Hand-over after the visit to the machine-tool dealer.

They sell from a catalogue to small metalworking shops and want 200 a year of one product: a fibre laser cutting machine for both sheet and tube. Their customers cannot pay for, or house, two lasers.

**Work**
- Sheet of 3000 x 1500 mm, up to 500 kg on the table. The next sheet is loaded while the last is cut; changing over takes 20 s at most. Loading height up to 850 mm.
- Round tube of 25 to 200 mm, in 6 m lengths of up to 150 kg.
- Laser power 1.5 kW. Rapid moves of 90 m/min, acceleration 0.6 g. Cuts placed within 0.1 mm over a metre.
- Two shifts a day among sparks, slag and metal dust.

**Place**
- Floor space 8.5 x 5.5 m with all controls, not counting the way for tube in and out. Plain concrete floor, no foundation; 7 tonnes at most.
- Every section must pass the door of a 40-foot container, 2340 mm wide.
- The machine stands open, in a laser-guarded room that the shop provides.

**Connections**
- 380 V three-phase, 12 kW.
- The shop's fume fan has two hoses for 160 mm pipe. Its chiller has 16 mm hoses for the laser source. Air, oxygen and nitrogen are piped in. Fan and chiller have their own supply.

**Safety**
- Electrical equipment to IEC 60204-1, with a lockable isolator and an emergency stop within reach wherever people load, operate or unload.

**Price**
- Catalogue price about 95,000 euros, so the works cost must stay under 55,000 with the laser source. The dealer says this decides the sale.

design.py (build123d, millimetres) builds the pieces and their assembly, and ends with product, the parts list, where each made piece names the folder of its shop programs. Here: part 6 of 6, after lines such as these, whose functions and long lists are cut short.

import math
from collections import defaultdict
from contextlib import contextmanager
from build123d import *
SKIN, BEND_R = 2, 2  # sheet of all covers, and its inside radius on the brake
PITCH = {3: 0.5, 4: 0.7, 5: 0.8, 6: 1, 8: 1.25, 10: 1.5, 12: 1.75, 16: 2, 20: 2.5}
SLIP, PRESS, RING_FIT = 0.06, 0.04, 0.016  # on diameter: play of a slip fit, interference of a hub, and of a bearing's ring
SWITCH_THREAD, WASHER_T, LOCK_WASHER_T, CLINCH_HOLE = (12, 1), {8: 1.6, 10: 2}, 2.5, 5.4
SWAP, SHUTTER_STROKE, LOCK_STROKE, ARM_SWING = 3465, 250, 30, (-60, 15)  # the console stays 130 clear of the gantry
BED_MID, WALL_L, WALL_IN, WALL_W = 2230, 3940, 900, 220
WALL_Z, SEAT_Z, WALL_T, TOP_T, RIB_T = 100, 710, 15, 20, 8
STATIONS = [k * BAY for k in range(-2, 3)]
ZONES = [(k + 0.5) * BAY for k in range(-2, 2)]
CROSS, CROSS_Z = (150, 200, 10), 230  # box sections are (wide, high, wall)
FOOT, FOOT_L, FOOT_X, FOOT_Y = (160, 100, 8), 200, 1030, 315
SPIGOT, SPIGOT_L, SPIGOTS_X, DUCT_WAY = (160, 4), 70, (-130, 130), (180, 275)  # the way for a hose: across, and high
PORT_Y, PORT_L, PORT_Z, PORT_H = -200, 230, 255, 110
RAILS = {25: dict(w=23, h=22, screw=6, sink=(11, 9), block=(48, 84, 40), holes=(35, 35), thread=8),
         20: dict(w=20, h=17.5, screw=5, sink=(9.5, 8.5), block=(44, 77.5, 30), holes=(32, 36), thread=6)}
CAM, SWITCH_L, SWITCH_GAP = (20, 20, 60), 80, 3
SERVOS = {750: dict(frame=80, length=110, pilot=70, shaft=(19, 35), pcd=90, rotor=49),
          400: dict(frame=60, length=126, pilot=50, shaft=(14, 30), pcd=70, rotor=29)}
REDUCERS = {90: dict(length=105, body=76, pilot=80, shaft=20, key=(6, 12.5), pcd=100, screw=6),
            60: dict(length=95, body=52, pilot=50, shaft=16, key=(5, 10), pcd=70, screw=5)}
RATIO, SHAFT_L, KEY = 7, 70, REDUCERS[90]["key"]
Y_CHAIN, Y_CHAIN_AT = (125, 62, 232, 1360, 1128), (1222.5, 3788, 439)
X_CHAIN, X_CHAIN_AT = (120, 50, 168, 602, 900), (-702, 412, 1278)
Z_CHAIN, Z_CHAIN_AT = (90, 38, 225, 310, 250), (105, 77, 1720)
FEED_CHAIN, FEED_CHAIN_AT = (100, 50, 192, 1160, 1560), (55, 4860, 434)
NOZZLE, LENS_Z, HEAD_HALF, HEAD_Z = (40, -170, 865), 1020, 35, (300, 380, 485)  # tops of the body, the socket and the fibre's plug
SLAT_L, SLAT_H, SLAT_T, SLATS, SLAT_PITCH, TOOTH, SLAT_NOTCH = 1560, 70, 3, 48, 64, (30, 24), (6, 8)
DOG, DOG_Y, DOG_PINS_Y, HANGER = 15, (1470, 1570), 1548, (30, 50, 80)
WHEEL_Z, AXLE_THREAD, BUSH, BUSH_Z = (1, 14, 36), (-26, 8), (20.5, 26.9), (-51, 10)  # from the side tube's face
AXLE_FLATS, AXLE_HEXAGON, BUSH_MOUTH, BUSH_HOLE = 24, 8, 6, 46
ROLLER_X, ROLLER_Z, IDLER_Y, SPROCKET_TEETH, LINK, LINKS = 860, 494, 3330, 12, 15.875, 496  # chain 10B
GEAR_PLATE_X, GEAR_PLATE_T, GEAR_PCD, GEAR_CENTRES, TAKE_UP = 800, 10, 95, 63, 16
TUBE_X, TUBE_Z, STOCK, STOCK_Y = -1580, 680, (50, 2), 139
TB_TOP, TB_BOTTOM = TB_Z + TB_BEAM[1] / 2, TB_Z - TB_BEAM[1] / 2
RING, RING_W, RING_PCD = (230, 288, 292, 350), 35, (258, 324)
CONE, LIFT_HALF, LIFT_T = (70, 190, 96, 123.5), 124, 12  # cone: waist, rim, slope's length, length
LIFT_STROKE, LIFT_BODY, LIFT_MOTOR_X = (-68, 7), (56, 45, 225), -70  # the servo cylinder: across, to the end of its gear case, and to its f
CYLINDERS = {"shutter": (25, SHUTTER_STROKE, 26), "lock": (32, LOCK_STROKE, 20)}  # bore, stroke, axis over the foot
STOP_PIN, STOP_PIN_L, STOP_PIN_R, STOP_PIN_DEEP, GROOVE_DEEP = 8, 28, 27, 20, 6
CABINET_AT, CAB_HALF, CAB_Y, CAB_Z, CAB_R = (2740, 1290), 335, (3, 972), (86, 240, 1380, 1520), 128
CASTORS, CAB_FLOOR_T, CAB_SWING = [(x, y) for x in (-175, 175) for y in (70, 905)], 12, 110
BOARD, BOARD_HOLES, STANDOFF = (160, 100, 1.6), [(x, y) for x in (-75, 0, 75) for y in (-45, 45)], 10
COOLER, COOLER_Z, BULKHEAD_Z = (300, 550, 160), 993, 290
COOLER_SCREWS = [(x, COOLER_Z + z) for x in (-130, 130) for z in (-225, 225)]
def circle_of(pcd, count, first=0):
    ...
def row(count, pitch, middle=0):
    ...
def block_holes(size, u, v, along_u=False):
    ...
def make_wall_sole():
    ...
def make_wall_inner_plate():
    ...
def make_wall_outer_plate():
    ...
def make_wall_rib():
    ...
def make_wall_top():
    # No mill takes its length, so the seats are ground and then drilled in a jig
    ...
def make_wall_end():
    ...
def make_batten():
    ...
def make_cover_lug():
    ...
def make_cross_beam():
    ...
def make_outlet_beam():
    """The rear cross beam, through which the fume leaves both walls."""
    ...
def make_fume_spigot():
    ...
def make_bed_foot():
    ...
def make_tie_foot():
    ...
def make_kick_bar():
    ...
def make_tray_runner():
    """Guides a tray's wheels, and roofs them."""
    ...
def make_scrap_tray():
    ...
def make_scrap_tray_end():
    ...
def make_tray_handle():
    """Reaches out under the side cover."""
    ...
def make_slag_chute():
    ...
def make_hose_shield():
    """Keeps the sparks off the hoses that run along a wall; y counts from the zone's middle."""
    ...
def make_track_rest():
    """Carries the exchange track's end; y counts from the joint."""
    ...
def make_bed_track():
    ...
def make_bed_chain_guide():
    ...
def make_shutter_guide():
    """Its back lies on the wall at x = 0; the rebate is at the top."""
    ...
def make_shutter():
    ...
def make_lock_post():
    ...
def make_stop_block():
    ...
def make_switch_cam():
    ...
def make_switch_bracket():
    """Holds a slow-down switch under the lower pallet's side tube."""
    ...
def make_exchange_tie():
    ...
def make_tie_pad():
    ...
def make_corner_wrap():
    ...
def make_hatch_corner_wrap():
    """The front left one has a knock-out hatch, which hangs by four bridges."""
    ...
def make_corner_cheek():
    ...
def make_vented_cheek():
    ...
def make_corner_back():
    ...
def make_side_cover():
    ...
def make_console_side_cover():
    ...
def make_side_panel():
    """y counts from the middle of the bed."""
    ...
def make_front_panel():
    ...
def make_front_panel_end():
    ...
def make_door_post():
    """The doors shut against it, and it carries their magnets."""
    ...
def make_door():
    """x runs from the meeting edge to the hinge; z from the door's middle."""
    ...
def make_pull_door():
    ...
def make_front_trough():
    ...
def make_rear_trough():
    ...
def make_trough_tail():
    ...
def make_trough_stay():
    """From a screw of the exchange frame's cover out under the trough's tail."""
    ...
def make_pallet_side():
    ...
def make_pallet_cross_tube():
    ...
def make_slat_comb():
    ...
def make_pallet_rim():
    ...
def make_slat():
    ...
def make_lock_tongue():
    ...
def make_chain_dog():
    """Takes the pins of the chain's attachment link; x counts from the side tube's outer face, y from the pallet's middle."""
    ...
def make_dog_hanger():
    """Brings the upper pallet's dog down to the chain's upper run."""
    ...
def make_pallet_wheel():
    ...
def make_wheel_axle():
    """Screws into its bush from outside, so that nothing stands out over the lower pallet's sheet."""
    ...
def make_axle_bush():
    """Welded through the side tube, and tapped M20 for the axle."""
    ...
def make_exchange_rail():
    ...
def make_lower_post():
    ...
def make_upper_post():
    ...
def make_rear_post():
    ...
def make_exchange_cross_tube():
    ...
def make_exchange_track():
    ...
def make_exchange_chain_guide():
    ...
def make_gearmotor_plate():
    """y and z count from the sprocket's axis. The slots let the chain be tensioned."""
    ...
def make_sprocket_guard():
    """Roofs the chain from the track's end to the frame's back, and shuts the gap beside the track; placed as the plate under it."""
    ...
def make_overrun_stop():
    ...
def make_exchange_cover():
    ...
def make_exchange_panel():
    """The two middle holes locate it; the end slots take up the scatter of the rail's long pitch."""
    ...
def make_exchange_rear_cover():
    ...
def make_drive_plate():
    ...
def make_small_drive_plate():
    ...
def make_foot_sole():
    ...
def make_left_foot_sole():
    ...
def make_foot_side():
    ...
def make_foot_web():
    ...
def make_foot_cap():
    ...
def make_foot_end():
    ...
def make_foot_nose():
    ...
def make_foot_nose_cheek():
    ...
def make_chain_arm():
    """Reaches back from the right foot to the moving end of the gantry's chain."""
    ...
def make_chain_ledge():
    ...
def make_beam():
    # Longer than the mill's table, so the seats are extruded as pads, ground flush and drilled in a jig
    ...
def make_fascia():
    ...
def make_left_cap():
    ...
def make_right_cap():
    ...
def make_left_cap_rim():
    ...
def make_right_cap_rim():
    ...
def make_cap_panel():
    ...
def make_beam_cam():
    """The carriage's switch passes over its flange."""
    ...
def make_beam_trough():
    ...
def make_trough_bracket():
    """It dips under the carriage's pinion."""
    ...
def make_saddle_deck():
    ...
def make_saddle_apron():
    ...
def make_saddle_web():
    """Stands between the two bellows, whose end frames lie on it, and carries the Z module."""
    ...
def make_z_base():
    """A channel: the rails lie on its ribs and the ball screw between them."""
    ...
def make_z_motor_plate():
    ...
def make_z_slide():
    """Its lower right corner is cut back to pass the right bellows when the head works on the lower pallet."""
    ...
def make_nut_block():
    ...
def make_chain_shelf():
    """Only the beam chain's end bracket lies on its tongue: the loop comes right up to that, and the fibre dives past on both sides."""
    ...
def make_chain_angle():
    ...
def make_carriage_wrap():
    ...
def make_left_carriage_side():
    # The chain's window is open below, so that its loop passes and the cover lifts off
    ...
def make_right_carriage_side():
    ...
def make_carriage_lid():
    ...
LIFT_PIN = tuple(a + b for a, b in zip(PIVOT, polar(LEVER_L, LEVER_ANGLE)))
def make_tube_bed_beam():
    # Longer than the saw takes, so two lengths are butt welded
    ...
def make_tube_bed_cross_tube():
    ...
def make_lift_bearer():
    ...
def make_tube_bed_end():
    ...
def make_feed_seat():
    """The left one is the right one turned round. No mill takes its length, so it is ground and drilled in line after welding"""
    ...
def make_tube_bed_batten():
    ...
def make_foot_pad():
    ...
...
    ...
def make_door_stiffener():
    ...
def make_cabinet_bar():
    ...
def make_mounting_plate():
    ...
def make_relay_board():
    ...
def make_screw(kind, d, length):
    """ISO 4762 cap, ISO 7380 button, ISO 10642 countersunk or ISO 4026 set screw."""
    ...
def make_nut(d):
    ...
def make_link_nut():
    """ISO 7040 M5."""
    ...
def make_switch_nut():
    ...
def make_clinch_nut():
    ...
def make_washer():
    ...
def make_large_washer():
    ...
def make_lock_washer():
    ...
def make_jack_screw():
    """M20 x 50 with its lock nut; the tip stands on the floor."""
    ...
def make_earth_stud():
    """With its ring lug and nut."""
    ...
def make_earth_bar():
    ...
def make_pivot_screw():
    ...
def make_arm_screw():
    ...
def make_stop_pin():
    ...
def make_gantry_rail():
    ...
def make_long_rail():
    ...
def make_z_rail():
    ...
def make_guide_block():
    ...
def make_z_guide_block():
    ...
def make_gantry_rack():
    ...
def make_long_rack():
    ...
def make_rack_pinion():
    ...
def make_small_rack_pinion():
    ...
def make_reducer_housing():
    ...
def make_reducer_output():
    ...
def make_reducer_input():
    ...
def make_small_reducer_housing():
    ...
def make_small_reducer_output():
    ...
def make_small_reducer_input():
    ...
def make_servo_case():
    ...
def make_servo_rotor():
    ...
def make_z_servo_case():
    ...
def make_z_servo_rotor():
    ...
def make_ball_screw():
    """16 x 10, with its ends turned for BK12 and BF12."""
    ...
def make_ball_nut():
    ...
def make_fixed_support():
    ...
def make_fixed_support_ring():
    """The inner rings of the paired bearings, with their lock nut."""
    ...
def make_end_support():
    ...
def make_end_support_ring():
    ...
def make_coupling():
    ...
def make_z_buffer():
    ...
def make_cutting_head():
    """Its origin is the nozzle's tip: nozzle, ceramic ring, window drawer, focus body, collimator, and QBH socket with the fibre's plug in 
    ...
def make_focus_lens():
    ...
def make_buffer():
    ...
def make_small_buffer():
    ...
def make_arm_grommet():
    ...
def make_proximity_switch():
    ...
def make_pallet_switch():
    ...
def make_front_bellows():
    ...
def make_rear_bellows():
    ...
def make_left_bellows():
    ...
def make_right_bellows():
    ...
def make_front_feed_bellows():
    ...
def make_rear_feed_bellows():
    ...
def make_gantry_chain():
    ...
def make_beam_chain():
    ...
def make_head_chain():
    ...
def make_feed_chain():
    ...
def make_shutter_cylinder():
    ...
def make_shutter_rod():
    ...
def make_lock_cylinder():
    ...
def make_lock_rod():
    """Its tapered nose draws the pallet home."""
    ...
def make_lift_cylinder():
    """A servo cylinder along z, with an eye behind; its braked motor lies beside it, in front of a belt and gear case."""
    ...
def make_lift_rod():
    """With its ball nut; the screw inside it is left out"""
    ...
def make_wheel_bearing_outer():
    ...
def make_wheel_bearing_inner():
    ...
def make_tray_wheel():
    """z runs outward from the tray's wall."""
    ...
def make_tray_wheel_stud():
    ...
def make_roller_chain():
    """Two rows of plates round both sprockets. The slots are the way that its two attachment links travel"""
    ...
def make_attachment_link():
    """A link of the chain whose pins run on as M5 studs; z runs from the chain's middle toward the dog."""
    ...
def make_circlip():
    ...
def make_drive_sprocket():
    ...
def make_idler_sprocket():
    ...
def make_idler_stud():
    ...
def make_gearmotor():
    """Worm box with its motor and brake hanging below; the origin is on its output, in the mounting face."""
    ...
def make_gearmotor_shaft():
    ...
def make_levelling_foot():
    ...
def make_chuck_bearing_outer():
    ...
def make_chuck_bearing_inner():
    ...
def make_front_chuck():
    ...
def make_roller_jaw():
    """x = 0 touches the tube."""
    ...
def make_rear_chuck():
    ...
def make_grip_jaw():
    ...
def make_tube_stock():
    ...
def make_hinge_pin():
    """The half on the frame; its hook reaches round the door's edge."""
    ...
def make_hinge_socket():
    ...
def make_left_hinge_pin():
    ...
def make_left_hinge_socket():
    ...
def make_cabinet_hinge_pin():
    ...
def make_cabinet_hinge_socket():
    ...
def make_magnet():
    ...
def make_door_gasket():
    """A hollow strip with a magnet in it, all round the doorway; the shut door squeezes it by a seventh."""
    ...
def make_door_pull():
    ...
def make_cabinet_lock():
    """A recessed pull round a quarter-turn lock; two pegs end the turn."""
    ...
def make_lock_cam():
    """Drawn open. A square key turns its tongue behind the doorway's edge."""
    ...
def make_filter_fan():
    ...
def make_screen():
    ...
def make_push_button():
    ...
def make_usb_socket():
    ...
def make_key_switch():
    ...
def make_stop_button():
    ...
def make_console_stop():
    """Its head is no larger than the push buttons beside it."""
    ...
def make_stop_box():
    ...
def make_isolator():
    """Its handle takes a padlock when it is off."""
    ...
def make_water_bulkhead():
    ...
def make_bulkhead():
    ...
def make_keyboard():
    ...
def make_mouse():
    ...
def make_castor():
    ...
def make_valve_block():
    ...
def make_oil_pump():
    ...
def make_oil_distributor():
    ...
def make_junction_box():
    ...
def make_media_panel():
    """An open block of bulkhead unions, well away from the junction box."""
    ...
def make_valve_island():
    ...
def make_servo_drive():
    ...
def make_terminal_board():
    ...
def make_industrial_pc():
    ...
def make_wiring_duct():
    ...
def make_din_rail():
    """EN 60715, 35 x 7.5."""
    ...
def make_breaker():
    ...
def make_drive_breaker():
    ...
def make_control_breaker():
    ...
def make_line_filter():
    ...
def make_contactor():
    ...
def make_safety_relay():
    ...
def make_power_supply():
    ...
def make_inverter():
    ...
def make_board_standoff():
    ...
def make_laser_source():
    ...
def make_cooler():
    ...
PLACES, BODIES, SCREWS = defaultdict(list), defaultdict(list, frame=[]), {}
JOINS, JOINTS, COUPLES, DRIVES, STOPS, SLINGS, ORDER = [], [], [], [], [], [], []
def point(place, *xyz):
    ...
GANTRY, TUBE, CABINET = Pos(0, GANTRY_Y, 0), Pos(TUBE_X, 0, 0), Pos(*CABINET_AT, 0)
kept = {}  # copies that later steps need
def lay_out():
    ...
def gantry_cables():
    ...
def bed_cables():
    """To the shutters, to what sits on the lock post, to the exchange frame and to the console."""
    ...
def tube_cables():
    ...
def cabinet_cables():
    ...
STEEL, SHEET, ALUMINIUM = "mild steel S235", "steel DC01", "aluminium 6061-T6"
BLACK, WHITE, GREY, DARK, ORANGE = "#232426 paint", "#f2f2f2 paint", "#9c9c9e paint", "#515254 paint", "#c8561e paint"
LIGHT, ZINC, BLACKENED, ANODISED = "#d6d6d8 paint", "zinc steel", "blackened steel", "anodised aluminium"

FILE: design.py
MADE = {name: {"folder": name.lower().replace(" ", "_"), "material": material, "finish": finish} for material, finish, names in (
    (STEEL, BLACK, ("Wall sole", "Wall inner plate", "Wall outer plate", "Wall rib", "Wall top", "Wall end", "Batten", "Cover lug", "Cross beam", "Outlet beam",
                    "Fume spigot", "Bed foot", "Tie foot", "Kick bar", "Tray runner", "Scrap tray", "Scrap tray end", "Tray handle", "Slag chute", "Hose shield", "Bed track", "Track rest", "Bed chain guide",
                    "Shutter guide", "Lock post", "Stop block", "Switch cam", "Switch bracket", "Exchange tie", "Arm pad", "Overrun stop",
                    "Pallet side", "Pallet cross tube", "Slat comb", "Lock tongue", "Chain dog", "Dog hanger", "Axle bush",
                    "Tube bed beam", "Tube bed cross tube", "Lift bearer", "Tube bed end", "Feed seat", "Tube bed batten", "Foot pad", "Tube bed tie", "Feed stop",
                    "Front pedestal", "Rear pedestal", "Pedestal gusset", "Pedestal pad", "Pedestal foot", "Sled deck", "Sled nose", "Sled chain stand",
                    "Slag tray", "Slag tray end", "Drive shield")),
    (STEEL, GREY, ("Exchange rail", "Exchange cross tube", "Lower post", "Upper post", "Rear post", "Exchange track", "Exchange chain guide", "Tie pad", "Gearmotor plate", "Pallet rim",
                   "Chain pan", "Lift base", "Pivot lug", "Anchor lug", "Lift arm", "Lift hub", "Lift strap", "Lift lever", "Front panel end", "Door post",
                   "Chain arm", "Chain ledge", "Chain shelf", "Chain angle", "Cap panel", "Carriage lid")),
    (STEEL, WHITE, ("Foot sole", "Left foot sole", "Foot side", "Foot web", "Foot cap", "Foot end", "Left cap", "Right cap", "Trough bracket", "Trough stay", "Cabinet floor", "Cabinet bar",
                    "Arm bracket", "Arm boss", "Arm knuckle", "Arm tube", "Elbow heel", "Elbow throat", "Elbow cheek", "Arm post", "Console socket", "Console floor")),
    (STEEL, LIGHT, ("Door stiffener",)),
    (STEEL, ORANGE, ("Hood arch",)),
    (STEEL, BLACKENED, ("Slat",)),  # bare, with its mill scale
    (STEEL, ZINC, ("Shutter", "Beam cam", "Drive plate", "Small drive plate", "Roller axle")),
    (SHEET, WHITE, ("Corner wrap", "Hatch corner wrap", "Corner cheek", "Vented cheek", "Corner back", "Side cover", "Console side cover", "Front trough", "Rear trough", "Trough tail",
                    "Exchange cover", "Exchange rear cover", "Fascia", "Left cap rim", "Right cap rim", "Beam trough",
                    "Carriage wrap", "Left carriage side", "Right carriage side", "Tube bed cover", "Cover tip wrap", "Cover tail wrap", "Cover tip cheek",
                    "Housing wrap", "Housing front", "Housing back", "Hood front wrap", "Hood rear wrap", "Hood face", "Hood step", "Hood back",
                    "End box wrap", "End box front", "End box back", "Recess wrap", "Recess back", "Console face", "Console back", "Console side",
                    "Cabinet tub", "Cabinet tub end", "Cabinet side", "Shoulder rim", "Shoulder plate")),
    (SHEET, GREY, ("Side panel", "Front panel", "Door", "Pull door", "Exchange panel", "Tube bed end panel", "Tube bed middle panel")),
    (SHEET, LIGHT, ("Cabinet hood", "Cabinet hood cheek", "Hood sill", "Cabinet door")),
    (SHEET, DARK, ("Tube bed nose", "Gear guard", "Sprocket guard", "Cabinet core")),
    (SHEET, ORANGE, ("Foot nose", "Foot nose cheek", "Hood panel")),
    ("galvanised steel DX51D", ZINC, ("Mounting plate",)),
    ("aluminium 6063-T6", ANODISED, ("Beam",)),
    (ALUMINIUM, ANODISED, ("Saddle deck", "Saddle apron", "Saddle web", "Z base", "Z motor plate", "Z slide", "Nut block")),
    ("steel C45", BLACKENED, ("Pallet wheel", "Wheel axle", "Ring gear", "Chuck pinion")),
    ("acetal (POM)", "#b4b4b6 plastic", ("Roller cone", "Friction washer")),
    ("FR4", "green", ("Relay board",)),
) for name in names}


def thread(d, start, end, male=False, pitch=None):
    return {"male": male, "d": d, "pitch": pitch or PITCH[d], "from": list(start), "to": list(end)}


def tapped(d, z0, z1, points):
    return [thread(d, (*p, z0), (*p, z1)) for p in points]


def stud(d, z0, z1, pitch=None):
    return [thread(d, (0, 0, z0), (0, 0, z1), True, pitch)]


def bought(name, grams=None, finish="steel", material="steel", **more):
    return {"bought": name, "material": material, "finish": finish, **({"grams": grams} if grams else {}), **more}


def reducer_unit(size, prefix, grams):
    name, top = f"planetary reducer {size} mm, {RATIO} : 1, with clamp hub and long shaft", REDUCERS[size]["length"]
    threads = tapped(5, top, top - 12, circle_of(SERVOS[750]["pcd"], 4, 45)) + tapped(REDUCERS[size]["screw"], 0, 10, circle_of(REDUCERS[size]["pcd"], 4, 45))
    return {f"{prefix} housing": bought(name, grams[0], ANODISED, threads=threads),
            f"{prefix} output": bought(name, grams[1]), f"{prefix} input": bought(name, grams[2])}


def plastic(name, grams, colour="black"):
    return bought(name, grams, f"{colour} plastic", "ABS")


GUIDE_25, GUIDE_20, RACK_SET = "linear guide HG25 with sealed blocks", "linear guide HG20 with sealed blocks", "helical rack and pinion set, module 2"
ENCODER = "23 bit multi-turn absolute encoder and its battery"
SERVO, Z_SERVO = f"high-inertia servo motor 230 V 750 W 2.39 Nm with {ENCODER}", f"servo motor 230 V 400 W 1.27 Nm with 24 V brake, {ENCODER}"
LIFT = f"servo cylinder 6.4 kN, stroke {LIFT_STROKE[1] - LIFT_STROKE[0]}, 230 V 400 W, with 24 V brake, {ENCODER}"
HEAD, HINGE = "autofocus fibre cutting head, QBH, with 24 V focus motor and height sensor", "weld-on lift-off hinge"
FRONT_CHUCK, REAR_CHUCK = (f"{kind} chuck for tube 20 to 220, with its air cylinders" for kind in ("four-roller", "self-locking four-jaw wedge"))
LOCK, TRAY_ROLLER = "snap-in recessed pull with quarter-turn lock and detent", "nylon wheel 62 x 22 on a ball bearing, with M8 stud"
GEARMOTOR, SLEWING = "worm gear motor size 63, 380 V 1.5 kW 15 : 1, with brake", "sealed crossed-roller bearing 230 x 350 with air union"
BOUGHT = {
    "Gantry rail": bought(GUIDE_25, 11900), "Long rail": bought(GUIDE_25, 8860), "Z rail": bought(GUIDE_20, 1330),
    "Guide block": bought(GUIDE_25, 510, threads=tapped(6, 40, 40 - RAILS[25]["thread"], block_holes(25, 0, 0))),
    "Z guide block": bought(GUIDE_20, 300, threads=tapped(5, 30, 30 - RAILS[20]["thread"], block_holes(20, 0, 0))),
    "Gantry rack": bought(RACK_SET, 7800, BLACKENED), "Long rack": bought(RACK_SET, 10450, BLACKENED),
    "Rack pinion": bought(RACK_SET, 570, BLACKENED), "Small rack pinion": bought(RACK_SET, 600, BLACKENED),
    **reducer_unit(90, "Reducer", (2000, 900, 250)), **reducer_unit(60, "Small reducer", (1000, 450, 220)),
    "Servo case": bought(SERVO, 2300, "black paint"), "Servo rotor": bought(SERVO, 1100),
    "Z servo case": bought(Z_SERVO, 1300, "black paint"), "Z servo rotor": bought(Z_SERVO, 350),
    "Ball screw": bought("ball screw 16 x 10", 630), "Ball nut": bought("ball screw 16 x 10", 240), "Coupling": bought("clamp coupling 10 x 14", 80, ANODISED, "aluminium"),
    "Fixed support": bought("screw support BK12, paired angular bearings", 380, BLACKENED), "Fixed support ring": bought("screw support BK12, paired angular bearings", 60),
    "End support": bought("screw support BF12", 300, BLACKENED), "End support ring": bought("screw support BF12", 30),
    "Cutting head": bought(HEAD, 3400, ANODISED, "aluminium"), "Focus lens": bought(HEAD, 60, "clear", "glass"),
    "Z buffer": bought("rubber buffer ring 21 x 28", None, "black rubber", "rubber"),
    "Buffer": bought("rubber buffer 30 x 40, M8", 45, "black rubber", "rubber", threads=stud(8, 0, -18)),
    "Small buffer": bought("rubber buffer 20 x 20, M6", 12, "black rubber", "rubber", threads=stud(6, 0, -6)),
    "Arm grommet": bought("rubber grommet 9 x 18", None, "black rubber", "rubber"),
    **{name: bought(f"inductive switch M12 x 1, range {gap}, 24 V", 40, threads=stud(SWITCH_THREAD[0], 0, SWITCH_L, SWITCH_THREAD[1]))
       for name, gap in (("Proximity switch", 4), ("Pallet switch", 8))},
    **{name: bought("flame-resistant bellows", None, "#1e1e1e fabric", "fabric")
       for name in ("Front bellows", "Rear bellows", "Left bellows", "Right bellows", "Front feed bellows", "Rear feed bellows")},
    **{name: bought(f"energy chain {size[0]} x {size[1]}", None, "#333436 plastic", "PA6", flexible=True)
       for name, size in (("Gantry chain", Y_CHAIN), ("Beam chain", X_CHAIN), ("Head chain", Z_CHAIN), ("Feed chain", FEED_CHAIN))},
    **{f"{kind.title()} {half}": bought(f"air cylinder {bore} x {stroke}" + " with reed switches" * (kind == "lock"), None, *look)
       for kind, (bore, stroke, _) in CYLINDERS.items() for half, look in (("cylinder", (ANODISED, "aluminium")), ("rod", ()))},
    "Lift cylinder": bought(LIFT, 4200, ANODISED, "aluminium"), "Lift rod": bought(LIFT, 700),
    "Tray wheel": bought(TRAY_ROLLER, None, "black plastic", "PA6"), "Tray wheel stud": bought(TRAY_ROLLER, None, ZINC, threads=stud(8, 0, -14)),
    "Pedestal shim": bought("laminated peel shim, 1 thick in leaves of 0.05", None, "brass", "brass"),
    "Wheel bearing outer": bought("sealed ball bearing 6204-2RS", 75), "Wheel bearing inner": bought("sealed ball bearing 6204-2RS", 35),
    "Circlip": bought("circlip DIN 472 47 x 1.75", None, BLACKENED, "spring steel", flexible=True),
    "Attachment link": bought("link 10B with extended pins, M5", None, BLACKENED, threads=[thread(5, (x, 0, 22), (x, 0, DOG + 17), True) for x in row(2, LINK)]),
    "Roller chain": bought("roller chain 10B-1", 7400, BLACKENED), "Drive sprocket": bought("sprocket 10B, 12 teeth", None, BLACKENED),
    "Idler sprocket": bought("idler sprocket 10B on a ball bearing", None, BLACKENED),
    "Idler stud": bought("idler sprocket 10B on a ball bearing", threads=stud(16, WALL_IN - ROLLER_X, WALL_IN - ROLLER_X + WALL_T)),
    "Gearmotor": bought(GEARMOTOR, 27000, DARK, threads=[thread(8, (0, *p), (-18, *p)) for p in circle_of(GEAR_PCD, 4, 45)]), "Gearmotor shaft": bought(GEARMOTOR),
    "Levelling foot": bought("levelling foot M20", None, BLACK, threads=stud(20, 115, TB_BOTTOM - 24)),
    "Jack screw": bought("levelling screw M20 x 50 with lock nut", None, BLACKENED, threads=stud(20, 0, FOOT[2] + 18)),
    "Chuck bearing outer": bought(SLEWING, threads=tapped(8, 0, 18, circle_of(RING_PCD[1], 6))),
    "Chuck bearing inner": bought(SLEWING, threads=tapped(8, RING_W, RING_W - 16, circle_of(RING_PCD[0], 6))),
    "Front chuck": bought(FRONT_CHUCK, 55000, BLACKENED), "Roller jaw": bought(FRONT_CHUCK),
    "Rear chuck": bought(REAR_CHUCK, 70000, BLACKENED), "Grip jaw": bought(REAR_CHUCK, None, BLACKENED),
    "Tube stock": bought("steel tube 50 x 2", prop=True),
    "Pivot screw": bought("shoulder screw 16, M12", None, BLACKENED, threads=stud(12, -LIFT_T - 0.5, -2 * LIFT_T - 0.5)),
    "Arm screw": bought("shoulder screw 24, M20", None, BLACKENED, threads=stud(20, -66, -93)),
    "Stop pin": bought(f"hardened oversize dowel pin {STOP_PIN + PRESS:g} x {STOP_PIN_L}", material="hardened shaft steel"),
    **{name: bought(HINGE) for name in ("Hinge pin", "Hinge socket", "Left hinge pin", "Left hinge socket")},
    **{f"Cabinet hinge {half}": bought(f"{half} half of a {HINGE}") for half in ("pin", "socket")},
    "Magnet": {"bought": "MAGNET 10x3"}, "Door gasket": bought("magnetic door gasket, hollow EPDM 10 x 10.5", 450, "black rubber", "rubber EPDM"),
    "Link nut": {"bought": "ISO7040 M5"}, "Switch nut": {"bought": "ISO4035 M12x1"}, "Clinch nut": {"bought": "CLINCH M4"},
    "Washer": {"bought": "ISO7089 M8"}, "Large washer": {"bought": "ISO7089 M10"}, "Lock washer": bought("wedge-lock washer pair M6, 13.5 x 2.5", None, ZINC),
    "Earth stud": bought("earthing weld stud M6 with lug and nut", None, "copper"), "Earth bar": bought("earth bar 15 x 4", None, "copper", "copper"),
    **{f"Nut M{d}": {"bought": f"ISO4032 M{d}"} for d in (5, 8, 20)},
    "Door pull": plastic("snap-in door pull", None), "Cabinet lock": plastic(LOCK, None, "#c8c8ca"), "Lock cam": bought(LOCK, None, ZINC),
    "Filter fan": plastic("filter fan 24 V 5 W", 450, "#d6d6d8"), "Screen": plastic("panel monitor 15 inch, 24 V 20 W", 2200, "#303032"),
    "Push button": bought("push button 22 mm, 24 V", 40), "USB socket": plastic("panel USB socket", None),
    "Key switch": plastic("key switch 22 mm, 24 V", 40, "#404042"), "Stop button": plastic("emergency stop button 22 mm, two channels, 24 V", 60, "#c0283c"),
    "Console stop": plastic("emergency stop button 22 mm, head 28, two channels, 24 V", 50, "#c0283c"),
    "Stop box": plastic("emergency stop button in its box, two channels, 24 V", 200, "#e0c020"),
    "Isolator": plastic("padlockable main isolator, 4 poles, 400 V 32 A", 300, "#c0283c"),
    "Water bulkhead": plastic("bulkhead with two unions for 16 mm hose", 250), "Media panel": bought("bulkhead block for air, oxygen, nitrogen and water", 1500, "brass", "brass"),
    "Keyboard": plastic("wireless keyboard", 400), "Mouse": plastic("wireless mouse", 90),
    "Castor": bought("castor 64, M12 stem", 700, "black plastic", threads=stud(12, CAB_Z[0], CAB_Z[0] + SKIN + CAB_FLOOR_T)),
    "Bulkhead": plastic("cable entry frame with keyed sockets", 400), "Junction box": bought("junction box with keyed sockets", 2500, GREY),
    "Valve island": bought("air valve island, 12 valves, 24 V 12 x 1 W", 3000, ANODISED, "aluminium"),
    "Valve block": bought("cutting gas valve block with 0 to 10 V proportional valve, 24 V 3 x 8 W", 900, ANODISED, "aluminium"), "Oil pump": plastic("lubrication pump 24 V 20 W", 1800, "#c8c8ca"),
    "Oil distributor": bought("metering oil distributor, 12 outlets", 300, "brass", "brass"),
    "Servo drive": plastic("servo drive 230 V 750 W", 1500, "#d8d4c4"), "Terminal board": plastic("motion card terminal board, 24 V", 500, "#1c4f8c"),
    "Industrial PC": bought("industrial PC with motion card, 24 V 60 W", 4500, "black paint", "aluminium"),
    "Wiring duct": plastic("slotted wiring duct 40 x 60", None, "#6f86b0"), "DIN rail": bought("DIN rail 35 x 7.5", None, ZINC),
    "Breaker": plastic("circuit breaker, 3 poles, 400 V 25 A", 380, "white"), "Line filter": bought("line filter 400 V 25 A", 900),
    "Drive breaker": plastic("circuit breaker, 3 poles, 400 V 16 A", 380, "white"), "Control breaker": plastic("circuit breaker, 1 pole, 230 V 6 A", 125, "white"),
    "Contactor": plastic("contactor 400 V 25 A, 24 V coil", 380, "#404042"), "Safety relay": plastic("safety relay, two channels, with delayed contacts, 24 V", 200, "#e0c020"),
    "Power supply": bought("power supply 230 V to 24 V 10 A, short-circuit proof", 700, ANODISED, "aluminium"),
    "Inverter": plastic("frequency inverter 400 V 1.5 kW with brake output", 1100, "#404042"),
    "Board standoff": bought("hexagon standoff M3 x 10", None, "brass", "brass", threads=stud(3, 0, -5) + tapped(3, STANDOFF, STANDOFF - 6, [(0, 0)])),
    "Laser source": bought("fibre laser source 1500 W, 380 V 5 kW, water cooled", 45000, "black paint"),
    "Cooler": bought("closed-loop cabinet cooler 230 V 350 W, takes out 600 W", 24000, LIGHT, threads=tapped(6, 0, 14, [(x, z - COOLER_Z) for x, z in COOLER_SCREWS])),
}
BOUGHT["Shutter rod"]["threads"] = stud(8, 2 * SHUTTER_STROKE + 51, 2 * SHUTTER_STROKE + 63)
MADE["Wheel axle"]["threads"] = stud(20, *AXLE_THREAD)
MADE["Axle bush"]["threads"] = tapped(20, BUSH_Z[1] - BUSH_MOUTH, BUSH_Z[1] - BUSH_HOLE, [(0, 0)])
STANDARDS = {"Cap": "ISO4762", "Button": "ISO7380", "Flat": "ISO10642", "Set": "ISO4026"}


def placed(name, piece):
    return [place * piece for place in PLACES[name]]


if __name__ == "__main__":
    lay_out()
    assembly = Compound(children=[
        *placed("Bed foot", make_bed_foot()),  # Bed foot
        *placed("Tie foot", make_tie_foot()),  # Tie foot
        *placed("Nut M20", make_nut(20)),  # Nut M20
        *placed("Jack screw", make_jack_screw()),  # Jack screw
        *placed("Wall sole", make_wall_sole()),  # Wall sole
        *placed("Wall inner plate", make_wall_inner_plate()),  # Wall inner plate
        *placed("Wall rib", make_wall_rib()),  # Wall rib
        *placed("Wall end", make_wall_end()),  # Wall end
        *placed("Wall outer plate", make_wall_outer_plate()),  # Wall outer plate
        *placed("Wall top", make_wall_top()),  # Wall top
        *placed("Batten", make_batten()),  # Batten
        *placed("Cover lug", make_cover_lug()),  # Cover lug
        *placed("Stop block", make_stop_block()),  # Stop block
        *placed("Switch cam", make_switch_cam()),  # Switch cam
        *placed("Bed track", make_bed_track()),  # Bed track
        *placed("Track rest", make_track_rest()),  # Track rest
        *placed("Hose shield", make_hose_shield()),  # Hose shield
        *placed("Shutter guide", make_shutter_guide()),  # Shutter guide
        *placed("Bed chain guide", make_bed_chain_guide()),  # Bed chain guide
        *placed("Switch bracket", make_switch_bracket()),  # Switch bracket
        *placed("Arm pad", make_arm_pad()),  # Arm pad
        *placed("Cross beam", make_cross_beam()),  # Cross beam
        *placed("Outlet beam", make_outlet_beam()),  # Outlet beam
        *placed("Kick bar", make_kick_bar()),  # Kick bar
        *placed("Tray runner", make_tray_runner()),  # Tray runner
        *placed("Lock post", make_lock_post()),  # Lock post
        *placed("Fume spigot", make_fume_spigot()),  # Fume spigot
        *placed("Exchange tie", make_exchange_tie()),  # Exchange tie
        *placed("Earth stud", make_earth_stud()),  # Earth stud
        *placed("Scrap tray", make_scrap_tray()),  # Scrap tray
        *placed("Scrap tray end", make_scrap_tray_end()),  # Scrap tray end
        *placed("Tray handle", make_tray_handle()),  # Tray handle
        *placed("Tray wheel stud", make_tray_wheel_stud()),  # Tray wheel stud
        *placed("Tray wheel", make_tray_wheel()),  # Tray wheel
        *placed("Nut M8", make_nut(8)),  # Nut M8
        *placed("Junction box", make_junction_box()),  # Junction box
        *placed("Cap screw M6x12", make_screw("Cap", 6, 12)),  # Cap screw M6x12
        *placed("Valve island", make_valve_island()),  # Valve island
        *placed("Media panel", make_media_panel()),  # Media panel
        *placed("Shutter", make_shutter()),  # Shutter
        *placed("Shutter cylinder", make_shutter_cylinder()),  # Shutter cylinder
        *placed("Shutter rod", make_shutter_rod()),  # Shutter rod
        *placed("Cap screw M6x16", make_screw("Cap", 6, 16)),  # Cap screw M6x16
        *placed("Slag chute", make_slag_chute()),  # Slag chute
        *placed("Buffer", make_buffer()),  # Buffer
        *placed("Pallet switch", make_pallet_switch()),  # Pallet switch
        *placed("Switch nut", make_switch_nut()),  # Switch nut
        *placed("Lock cylinder", make_lock_cylinder()),  # Lock cylinder
        *placed("Lock rod", make_lock_rod()),  # Lock rod
        *placed("Valve block", make_valve_block()),  # Valve block
        *placed("Oil pump", make_oil_pump()),  # Oil pump
        *placed("Corner wrap", make_corner_wrap()),  # Corner wrap
        *placed("Corner cheek", make_corner_cheek()),  # Corner cheek
        *placed("Vented cheek", make_vented_cheek()),  # Vented cheek
        *placed("Corner back", make_corner_back()),  # Corner back
        *placed("Console side cover", make_console_side_cover()),  # Console side cover
        *placed("Side cover", make_side_cover()),  # Side cover
        *placed("Button screw M8x12", make_screw("Button", 8, 12)),  # Button screw M8x12
        *placed("Side panel", make_side_panel()),  # Side panel
        *placed("Button screw M6x16", make_screw("Button", 6, 16)),  # Button screw M6x16
        *placed("Hatch corner wrap", make_hatch_corner_wrap()),  # Hatch corner wrap
        *placed("Front panel", make_front_panel()),  # Front panel
        *placed("Front panel end", make_front_panel_end()),  # Front panel end
        *placed("Door post", make_door_post()),  # Door post
        *placed("Magnet", make_magnet()),  # Magnet
        *placed("Left hinge socket", make_left_hinge_socket()),  # Left hinge socket
        *placed("Left hinge pin", make_left_hinge_pin()),  # Left hinge pin
        *placed("Pull door", make_pull_door()),  # Pull door
        *placed("Hinge socket", make_hinge_socket()),  # Hinge socket
        *placed("Hinge pin", make_hinge_pin()),  # Hinge pin
        *placed("Door", make_door()),  # Door
        *placed("Door pull", make_door_pull()),  # Door pull
        *placed("Button screw M8x16", make_screw("Button", 8, 16)),  # Button screw M8x16
        *placed("Exchange cross tube", make_exchange_cross_tube()),  # Exchange cross tube
        *placed("Tie pad", make_tie_pad()),  # Tie pad
        *placed("Rear post", make_rear_post()),  # Rear post
        *placed("Exchange rail", make_exchange_rail()),  # Exchange rail
        *placed("Lower post", make_lower_post()),  # Lower post
        *placed("Upper post", make_upper_post()),  # Upper post
        *placed("Exchange track", make_exchange_track()),  # Exchange track
        *placed("Exchange chain guide", make_exchange_chain_guide()),  # Exchange chain guide
        *placed("Gearmotor plate", make_gearmotor_plate()),  # Gearmotor plate
        *placed("Overrun stop", make_overrun_stop()),  # Overrun stop
        *placed("Pallet cross tube", make_pallet_cross_tube()),  # Pallet cross tube
        *placed("Pallet side", make_pallet_side()),  # Pallet side
        *placed("Slat comb", make_slat_comb()),  # Slat comb
        *placed("Pallet rim", make_pallet_rim()),  # Pallet rim
        *placed("Lock tongue", make_lock_tongue()),  # Lock tongue
        *placed("Chain dog", make_chain_dog()),  # Chain dog
        *placed("Axle bush", make_axle_bush()),  # Axle bush
        *placed("Pallet wheel", make_pallet_wheel()),  # Pallet wheel
        *placed("Wheel bearing outer", make_wheel_bearing_outer()),  # Wheel bearing outer
        *placed("Wheel bearing inner", make_wheel_bearing_inner()),  # Wheel bearing inner
        *placed("Circlip", make_circlip()),  # Circlip
        *placed("Wheel axle", make_wheel_axle()),  # Wheel axle
        *placed("Cap screw M8x25", make_screw("Cap", 8, 25)),  # Cap screw M8x25
        *placed("Dog hanger", make_dog_hanger()),  # Dog hanger
        *placed("Attachment link", make_attachment_link()),  # Attachment link
        *placed("Link nut", make_link_nut()),  # Link nut
        *placed("Drive sprocket", make_drive_sprocket()),  # Drive sprocket
        *placed("Gearmotor", make_gearmotor()),  # Gearmotor
        *placed("Gearmotor shaft", make_gearmotor_shaft()),  # Gearmotor shaft
        *placed("Washer", make_washer()),  # Washer
        *placed("Idler sprocket", make_idler_sprocket()),  # Idler sprocket
        *placed("Idler stud", make_idler_stud()),  # Idler stud
        *placed("Roller chain", make_roller_chain()),  # Roller chain
        *placed("Sprocket guard", make_sprocket_guard()),  # Sprocket guard
        *placed("Button screw M5x10", make_screw("Button", 5, 10)),  # Button screw M5x10
        *placed("Slat", make_slat()),  # Slat
        *placed("Exchange cover", make_exchange_cover()),  # Exchange cover
        *placed("Exchange panel", make_exchange_panel()),  # Exchange panel
        *placed("Button screw M5x8", make_screw("Button", 5, 8)),  # Button screw M5x8
        *placed("Exchange rear cover", make_exchange_rear_cover()),  # Exchange rear cover
        *placed("Stop box", make_stop_box()),  # Stop box
        *placed("Cap screw M5x12", make_screw("Cap", 5, 12)),  # Cap screw M5x12
        *placed("Front trough", make_front_trough()),  # Front trough
        *placed("Rear trough", make_rear_trough()),  # Rear trough
        *placed("Trough tail", make_trough_tail()),  # Trough tail
        *placed("Trough stay", make_trough_stay()),  # Trough stay
        *placed("Tube bed cross tube", make_tube_bed_cross_tube()),  # Tube bed cross tube
        *placed("Lift bearer", make_lift_bearer()),  # Lift bearer
        *placed("Tube bed beam", make_tube_bed_beam()),  # Tube bed beam
        *placed("Feed seat", make_feed_seat()),  # Feed seat
        *placed("Tube bed batten", make_tube_bed_batten()),  # Tube bed batten
        *placed("Foot pad", make_foot_pad()),  # Foot pad
        *placed("Tube bed end", make_tube_bed_end()),  # Tube bed end
        *placed("Tube bed tie", make_tube_bed_tie()),  # Tube bed tie
        *placed("Chain pan", make_chain_pan()),  # Chain pan
        *placed("Feed stop", make_feed_stop()),  # Feed stop
        *placed("Pedestal pad", make_pedestal_pad()),  # Pedestal pad
        *placed("Levelling foot", make_levelling_foot()),  # Levelling foot
        *placed("Cap screw M8x20", make_screw("Cap", 8, 20)),  # Cap screw M8x20
        *placed("Lift base", make_lift_base()),  # Lift base
        *placed("Pivot lug", make_pivot_lug()),  # Pivot lug
        *placed("Anchor lug", make_anchor_lug()),  # Anchor lug
        *placed("Lift hub", make_lift_hub()),  # Lift hub
        *placed("Lift lever", make_lift_lever()),  # Lift lever
        *placed("Lift arm", make_lift_arm()),  # Lift arm
        *placed("Lift strap", make_lift_strap()),  # Lift strap
        *placed("Roller axle", make_roller_axle()),  # Roller axle
        *placed("Roller cone", make_roller_cone()),  # Roller cone
        *placed("Cap screw M10x25", make_screw("Cap", 10, 25)),  # Cap screw M10x25
        *placed("Pivot screw", make_pivot_screw()),  # Pivot screw
        *placed("Lift cylinder", make_lift_cylinder()),  # Lift cylinder
        *placed("Lift rod", make_lift_rod()),  # Lift rod
        *placed("Pedestal shim", make_pedestal_shim()),  # Pedestal shim
        *placed("Front pedestal", make_front_pedestal()),  # Front pedestal
        *placed("Pedestal foot", make_pedestal_foot()),  # Pedestal foot
        *placed("Pedestal gusset", make_pedestal_gusset()),  # Pedestal gusset
        *placed("Large washer", make_large_washer()),  # Large washer
        *placed("Cap screw M10x30", make_screw("Cap", 10, 30)),  # Cap screw M10x30
        *placed("Slag tray", make_slag_tray()),  # Slag tray
        *placed("Slag tray end", make_slag_tray_end()),  # Slag tray end
        *placed("Long rail", make_long_rail()),  # Long rail
        *placed("Guide block", make_guide_block()),  # Guide block
        *placed("Cap screw M6x25", make_screw("Cap", 6, 25)),  # Cap screw M6x25
        *placed("Long rack", make_long_rack()),  # Long rack
        *placed("Cap screw M6x30", make_screw("Cap", 6, 30)),  # Cap screw M6x30
        *placed("Sled deck", make_sled_deck()),  # Sled deck
        *placed("Rear pedestal", make_rear_pedestal()),  # Rear pedestal
        *placed("Sled chain stand", make_sled_chain_stand()),  # Sled chain stand
        *placed("Sled nose", make_sled_nose()),  # Sled nose
        *placed("Drive plate", make_drive_plate()),  # Drive plate
        *placed("Reducer output", make_reducer_output()),  # Reducer output
        *placed("Reducer input", make_reducer_input()),  # Reducer input
        *placed("Reducer housing", make_reducer_housing()),  # Reducer housing
        *placed("Flat screw M6x20", make_screw("Flat", 6, 20)),  # Flat screw M6x20
        *placed("Rack pinion", make_rack_pinion()),  # Rack pinion
        *placed("Servo case", make_servo_case()),  # Servo case
        *placed("Servo rotor", make_servo_rotor()),  # Servo rotor
        *placed("Cap screw M5x16", make_screw("Cap", 5, 16)),  # Cap screw M5x16
        *placed("Chuck bearing outer", make_chuck_bearing_outer()),  # Chuck bearing outer
        *placed("Chuck bearing inner", make_chuck_bearing_inner()),  # Chuck bearing inner
        *placed("Ring gear", make_ring_gear()),  # Ring gear
        *placed("Cap screw M8x30", make_screw("Cap", 8, 30)),  # Cap screw M8x30
        *placed("Chuck pinion", make_chuck_pinion()),  # Chuck pinion
        *placed("Set screw M6x10", make_screw("Set", 6, 10)),  # Set screw M6x10
        *placed("Rear chuck", make_rear_chuck()),  # Rear chuck
        *placed("Grip jaw", make_grip_jaw()),  # Grip jaw
        *placed("Cap screw M10x55", make_screw("Cap", 10, 55)),  # Cap screw M10x55
        *placed("Gear guard", make_gear_guard()),  # Gear guard
        *placed("Button screw M6x12", make_screw("Button", 6, 12)),  # Button screw M6x12
        *placed("Lock washer", make_lock_washer()),  # Lock washer
        *placed("Proximity switch", make_proximity_switch()),  # Proximity switch
        *placed("Front chuck", make_front_chuck()),  # Front chuck
        *placed("Roller jaw", make_roller_jaw()),  # Roller jaw
        *placed("Feed chain", make_feed_chain()),  # Feed chain
        *placed("Nut M5", make_nut(5)),  # Nut M5
        *placed("Hood front wrap", make_hood_front_wrap()),  # Hood front wrap
        *placed("Hood face", make_hood_face()),  # Hood face
        *placed("Hood step", make_hood_step()),  # Hood step
        *placed("Hood rear wrap", make_hood_rear_wrap()),  # Hood rear wrap
        *placed("Hood back", make_hood_back()),  # Hood back
        *placed("Hood arch", make_hood_arch()),  # Hood arch
        *placed("Hood panel", make_hood_panel()),  # Hood panel
        *placed("Housing wrap", make_housing_wrap()),  # Housing wrap
        *placed("Housing front", make_housing_front()),  # Housing front
        *placed("Housing back", make_housing_back()),  # Housing back
        *placed("Drive shield", make_drive_shield()),  # Drive shield
        *placed("Stop button", make_stop_button()),  # Stop button
        *placed("Tube bed nose", make_tube_bed_nose()),  # Tube bed nose
        *placed("Tube bed cover", make_tube_bed_cover()),  # Tube bed cover
        *placed("Cover tip wrap", make_cover_tip_wrap()),  # Cover tip wrap
        *placed("Cover tip cheek", make_cover_tip_cheek()),  # Cover tip cheek
        *placed("Cover tail wrap", make_cover_tail_wrap()),  # Cover tail wrap
        *placed("Tube bed middle panel", make_tube_bed_middle_panel()),  # Tube bed middle panel
        *placed("Tube bed end panel", make_tube_bed_end_panel()),  # Tube bed end panel
        *placed("Button screw M6x10", make_screw("Button", 6, 10)),  # Button screw M6x10
        *placed("End box front", make_end_box_front()),  # End box front
        *placed("Recess wrap", make_recess_wrap()),  # Recess wrap
        *placed("Recess back", make_recess_back()),  # Recess back
        *placed("End box wrap", make_end_box_wrap()),  # End box wrap
        *placed("End box back", make_end_box_back()),  # End box back
        *placed("Filter fan", make_filter_fan()),  # Filter fan
        *placed("Front feed bellows", make_front_feed_bellows()),  # Front feed bellows
        *placed("Rear feed bellows", make_rear_feed_bellows()),  # Rear feed bellows
        *placed("Tube stock", make_tube_stock()),  # Tube stock
        *placed("Gantry rail", make_gantry_rail()),  # Gantry rail
        *placed("Gantry rack", make_gantry_rack()),  # Gantry rack
        *placed("Foot sole", make_foot_sole()),  # Foot sole
        *placed("Foot web", make_foot_web()),  # Foot web
        *placed("Foot side", make_foot_side()),  # Foot side
        *placed("Foot cap", make_foot_cap()),  # Foot cap
        *placed("Foot end", make_foot_end()),  # Foot end
        *placed("Foot nose", make_foot_nose()),  # Foot nose
        *placed("Foot nose cheek", make_foot_nose_cheek()),  # Foot nose cheek
        *placed("Left foot sole", make_left_foot_sole()),  # Left foot sole
        *placed("Beam", make_beam()),  # Beam
        *placed("Beam cam", make_beam_cam()),  # Beam cam
        *placed("Oil distributor", make_oil_distributor()),  # Oil distributor
        *placed("Fascia", make_fascia()),  # Fascia
        *placed("Beam trough", make_beam_trough()),  # Beam trough
        *placed("Trough bracket", make_trough_bracket()),  # Trough bracket
        *placed("Cap screw M8x16", make_screw("Cap", 8, 16)),  # Cap screw M8x16
        *placed("Left cap", make_left_cap()),  # Left cap
        *placed("Left cap rim", make_left_cap_rim()),  # Left cap rim
        *placed("Small buffer", make_small_buffer()),  # Small buffer
        *placed("Cap panel", make_cap_panel()),  # Cap panel
        *placed("Right cap", make_right_cap()),  # Right cap
        *placed("Right cap rim", make_right_cap_rim()),  # Right cap rim
        *placed("Chain arm", make_chain_arm()),  # Chain arm
        *placed("Chain ledge", make_chain_ledge()),  # Chain ledge
        *placed("Saddle deck", make_saddle_deck()),  # Saddle deck
        *placed("Saddle apron", make_saddle_apron()),  # Saddle apron
        *placed("Cap screw M6x20", make_screw("Cap", 6, 20)),  # Cap screw M6x20
        *placed("Saddle web", make_saddle_web()),  # Saddle web
        *placed("Cap screw M8x80", make_screw("Cap", 8, 80)),  # Cap screw M8x80
        *placed("Small drive plate", make_small_drive_plate()),  # Small drive plate
        *placed("Small reducer output", make_small_reducer_output()),  # Small reducer output
        *placed("Small reducer input", make_small_reducer_input()),  # Small reducer input
        *placed("Small reducer housing", make_small_reducer_housing()),  # Small reducer housing
        *placed("Flat screw M5x20", make_screw("Flat", 5, 20)),  # Flat screw M5x20
        *placed("Small rack pinion", make_small_rack_pinion()),  # Small rack pinion
        *placed("Z base", make_z_base()),  # Z base
        *placed("Cap screw M8x70", make_screw("Cap", 8, 70)),  # Cap screw M8x70
        *placed("Z rail", make_z_rail()),  # Z rail

        *placed("Z guide block", make_z_guide_block()),  # Z guide block
        *placed("Cap screw M5x20", make_screw("Cap", 5, 20)),  # Cap screw M5x20
        *placed("Nut block", make_nut_block()),  # Nut block
        *placed("Ball screw", make_ball_screw()),  # Ball screw
        *placed("Ball nut", make_ball_nut()),  # Ball nut
        *placed("Z buffer", make_z_buffer()),  # Z buffer
        *placed("Fixed support", make_fixed_support()),  # Fixed support
        *placed("Fixed support ring", make_fixed_support_ring()),  # Fixed support ring
        *placed("End support", make_end_support()),  # End support
        *placed("End support ring", make_end_support_ring()),  # End support ring
        *placed("Cap screw M6x60", make_screw("Cap", 6, 60)),  # Cap screw M6x60
        *placed("Coupling", make_coupling()),  # Coupling
        *placed("Z motor plate", make_z_motor_plate()),  # Z motor plate
        *placed("Z servo case", make_z_servo_case()),  # Z servo case
        *placed("Z servo rotor", make_z_servo_rotor()),  # Z servo rotor
        *placed("Z slide", make_z_slide()),  # Z slide
        *placed("Cutting head", make_cutting_head()),  # Cutting head
        *placed("Focus lens", make_focus_lens()),  # Focus lens
        *placed("Chain shelf", make_chain_shelf()),  # Chain shelf
        *placed("Chain angle", make_chain_angle()),  # Chain angle
        *placed("Left bellows", make_left_bellows()),  # Left bellows
        *placed("Right bellows", make_right_bellows()),  # Right bellows
        *placed("Front bellows", make_front_bellows()),  # Front bellows
        *placed("Rear bellows", make_rear_bellows()),  # Rear bellows
        *placed("Gantry chain", make_gantry_chain()),  # Gantry chain
        *placed("Beam chain", make_beam_chain()),  # Beam chain
        *placed("Head chain", make_head_chain()),  # Head chain
        *placed("Carriage wrap", make_carriage_wrap()),  # Carriage wrap
        *placed("Clinch nut", make_clinch_nut()),  # Clinch nut
        *placed("Left carriage side", make_left_carriage_side()),  # Left carriage side
        *placed("Right carriage side", make_right_carriage_side()),  # Right carriage side
        *placed("Carriage lid", make_carriage_lid()),  # Carriage lid
        *placed("Flat screw M4x10", make_screw("Flat", 4, 10)),  # Flat screw M4x10
        *placed("Arm bracket", make_arm_bracket()),  # Arm bracket
        *placed("Arm boss", make_arm_boss()),  # Arm boss
        *placed("Stop pin", make_stop_pin()),  # Stop pin
        *placed("Cap screw M10x35", make_screw("Cap", 10, 35)),  # Cap screw M10x35
        *placed("Friction washer", make_friction_washer()),  # Friction washer
        *placed("Arm knuckle", make_arm_knuckle()),  # Arm knuckle
        *placed("Arm tube", make_arm_tube()),  # Arm tube
        *placed("Elbow heel", make_elbow_heel()),  # Elbow heel
        *placed("Elbow throat", make_elbow_throat()),  # Elbow throat
        *placed("Arm post", make_arm_post()),  # Arm post
        *placed("Elbow cheek", make_elbow_cheek()),  # Elbow cheek
        *placed("Console socket", make_console_socket()),  # Console socket
        *placed("Console back", make_console_back()),  # Console back
        *placed("Console floor", make_console_floor()),  # Console floor
        *placed("Console face", make_console_face()),  # Console face
        *placed("Console side", make_console_side()),  # Console side
        *placed("Arm grommet", make_arm_grommet()),  # Arm grommet
        *placed("Screen", make_screen()),  # Screen
        *placed("Push button", make_push_button()),  # Push button
        *placed("Console stop", make_console_stop()),  # Console stop
        *placed("USB socket", make_usb_socket()),  # USB socket
        *placed("Arm screw", make_arm_screw()),  # Arm screw
        *placed("Keyboard", make_keyboard()),  # Keyboard
        *placed("Mouse", make_mouse()),  # Mouse
        *placed("Cabinet tub", make_cabinet_tub()),  # Cabinet tub
        *placed("Cabinet floor", make_cabinet_floor()),  # Cabinet floor
        *placed("Cabinet tub end", make_cabinet_tub_end()),  # Cabinet tub end
        *placed("Cabinet side", make_cabinet_side()),  # Cabinet side
        *placed("Button screw M4x6", make_screw("Button", 4, 6)),  # Button screw M4x6
        *placed("Cabinet bar", make_cabinet_bar()),  # Cabinet bar
        *placed("Cabinet core", make_cabinet_core()),  # Cabinet core
        *placed("Shoulder rim", make_shoulder_rim()),  # Shoulder rim
        *placed("Shoulder plate", make_shoulder_plate()),  # Shoulder plate
        *placed("Cabinet hood cheek", make_cabinet_hood_cheek()),  # Cabinet hood cheek
        *placed("Hood sill", make_hood_sill()),  # Hood sill
        *placed("Cabinet hood", make_cabinet_hood()),  # Cabinet hood
        *placed("Cabinet hinge pin", make_cabinet_hinge_pin()),  # Cabinet hinge pin
        *placed("Castor", make_castor()),  # Castor
        *placed("Cooler", make_cooler()),  # Cooler
        *placed("Bulkhead", make_bulkhead()),  # Bulkhead
        *placed("Water bulkhead", make_water_bulkhead()),  # Water bulkhead
        *placed("Isolator", make_isolator()),  # Isolator
        *placed("Laser source", make_laser_source()),  # Laser source
        *placed("Cap screw M6x10", make_screw("Cap", 6, 10)),  # Cap screw M6x10
        *placed("Mounting plate", make_mounting_plate()),  # Mounting plate
        *placed("DIN rail", make_din_rail()),  # DIN rail
        *placed("Wiring duct", make_wiring_duct()),  # Wiring duct
        *placed("Breaker", make_breaker()),  # Breaker
        *placed("Line filter", make_line_filter()),  # Line filter
        *placed("Contactor", make_contactor()),  # Contactor
        *placed("Drive breaker", make_drive_breaker()),  # Drive breaker
        *placed("Safety relay", make_safety_relay()),  # Safety relay
        *placed("Control breaker", make_control_breaker()),  # Control breaker
        *placed("Power supply", make_power_supply()),  # Power supply
        *placed("Inverter", make_inverter()),  # Inverter
        *placed("Servo drive", make_servo_drive()),  # Servo drive
        *placed("Terminal board", make_terminal_board()),  # Terminal board
        *placed("Industrial PC", make_industrial_pc()),  # Industrial PC
        *placed("Button screw M4x8", make_screw("Button", 4, 8)),  # Button screw M4x8
        *placed("Earth bar", make_earth_bar()),  # Earth bar
        *placed("Board standoff", make_board_standoff()),  # Board standoff
        *placed("Relay board", make_relay_board()),  # Relay board
        *placed("Button screw M3x6", make_screw("Button", 3, 6)),  # Button screw M3x6
        *placed("Key switch", make_key_switch()),  # Key switch
        *placed("Cabinet door", make_cabinet_door()),  # Cabinet door
        *placed("Door stiffener", make_door_stiffener()),  # Door stiffener
        *placed("Cabinet hinge socket", make_cabinet_hinge_socket()),  # Cabinet hinge socket
        *placed("Door gasket", make_door_gasket()),  # Door gasket
        *placed("Cabinet lock", make_cabinet_lock()),  # Cabinet lock
        *placed("Lock cam", make_lock_cam()),  # Lock cam
    ])

    product = {
        "name": "Fibre laser cutter for sheet and tube",
        "yearly": 200,
        "pieces": {**MADE, **BOUGHT, **{name: {"bought": f"{STANDARDS[kind]} M{d}x{length}"} for name, (kind, d, length) in SCREWS.items()}},
        "bodies": BODIES,
        "joins": JOINS,
        "joints": JOINTS,
        "couples": COUPLES,
        "loops": [{"between": ["support rod", "support"], "at": [TUBE_X, *LIFT_PIN], "axis": [1, 0, 0]}],
        "stops": STOPS,
        "drives": DRIVES,
        "tools": [{"on": "Cutting head-1", "at": list(point(GANTRY, *NOZZLE)), "payload_kg": 3.5}],
        "slings": SLINGS,
        # Supply: 380 V, 3 phases with neutral and earth, in at the cabinet's cable entry, through the lockable isolator, the 25 A breaker and the line filter.
        #   380 V 8 A behind two contactors in series: laser source.
        #   16 A breaker behind the same contactors: the inverter of the pallets' motor and brake, and eight servo drives on 230 V,
        #   shared over the phases, 3 A rated and 10 A peak each.
        #   6 A breaker, 230 V: cooler, and the power supply. From that 24 V 10 A, of which 8.5 are used: PC, boards, console, brakes, switches, valves, fan.
        #   Earth bar: a lead each to cabinet, door and junction box; from there to bed, tube bed and slide, and a core in each motor's cable.
        # Servos of y (two), x, z, feed, support and both chucks: a drive each, and one hybrid cable of 4 x 1.5 mm2 with encoder pair; those of z and
        #   support have the brake's pair. The encoders keep their count without power, so the axes and the chucks' phase need no homing.
        # Focus motor and height sensor: terminal board, by the head's signal cable.
        # Limit switches of y (two), x, z (two) and feed, each of which shuts its drive off; the pallets' two end and two slow-down switches; and the
        #   locks' reed switches: inputs of the terminal board, a cable each.
        # Gas valves, oil pump and fan: relays of the relay board. Proportional valve: analogue output, and valve island: outputs of the terminal board.
        # Stop buttons on cabinet, console, chuck housing and exchange frame, and the key switch: in series in both channels of the safety relay. It
        #   shuts the beam off and has the drives brake at once; after 0.5 s it drops the contactors and sets the brakes (category 1).
        # The controller keeps the zones apart: head over the tube only with y at TUBE_WORK_Y or more and the nozzle over the slag tray, gantry always
        #   50 before the rear chuck, sled past the support only when that is folded, pallets only with z up and both locks open.
        # Shop air, oxygen, nitrogen and the head's water come in at the media panel, the source's water at the cabinet's water bulkhead; no fluid passes
        #   the junction box. Shutters, locks and chucks have a twin hose each. The leads are drawn only up to the three conduits
        "cables": gantry_cables() + bed_cables() + tube_cables() + cabinet_cables(),
        "order": ORDER,  # screws on gantry, carriage, chucks and pivots, and the wheel axles, go in with thread locker
        "beside": kept["cabinet"],
        "carries": [{"on": [f"Slat-{k + 1}" for k in range(SLATS)], "newtons": 4900}],
        "show": [
            {"move": {"y": -800, "x": -600, "upper lock": LOCK_STROKE, "right shutter 1": SHUTTER_STROKE, "left shutter 4": SHUTTER_STROKE}, "seconds": 0.8},
            {"move": {"z": -122, "focus": -3}, "seconds": 0.4},
            {"move": {"x": 600}, "seconds": 0.7},
            {"move": {"y": 800}, "seconds": 0.8},
            {"move": {"z": 0, "focus": 0}, "seconds": 0.3},
            {"move": {"x": TUBE_X - NOZZLE[0], "y": -300}, "seconds": 0.9},
            {"move": {"z": -157}, "seconds": 0.3},
            {"move": {"front chuck": 360, "rear chuck": 360, "feed": -300}, "seconds": 1.2},
            {"move": {"z": 0, "upper lock": 0}, "seconds": 0.3},
            {"move": {"upper pallet": SWAP, "x": 0}, "seconds": 1.5},
        ],
        "spec": {"grams": 6000000, "volts": 380, "watts": 12000,  # the watts are an estimate
                 "flows": [{"of": "air", "bar": 0.02, "in": [WALL_IN + WALL_W / 2, BED_MID + ZONES[3] + PORT_Y, PORT_Z],
                            "out": [SPIGOTS_X[1], BED_MID + STATIONS[4] + CROSS[0] / 2 + SPIGOT_L / 2, CROSS_Z], "open": {"right shutter 4": SHUTTER_STROKE}, "bore": 40}]},
    }
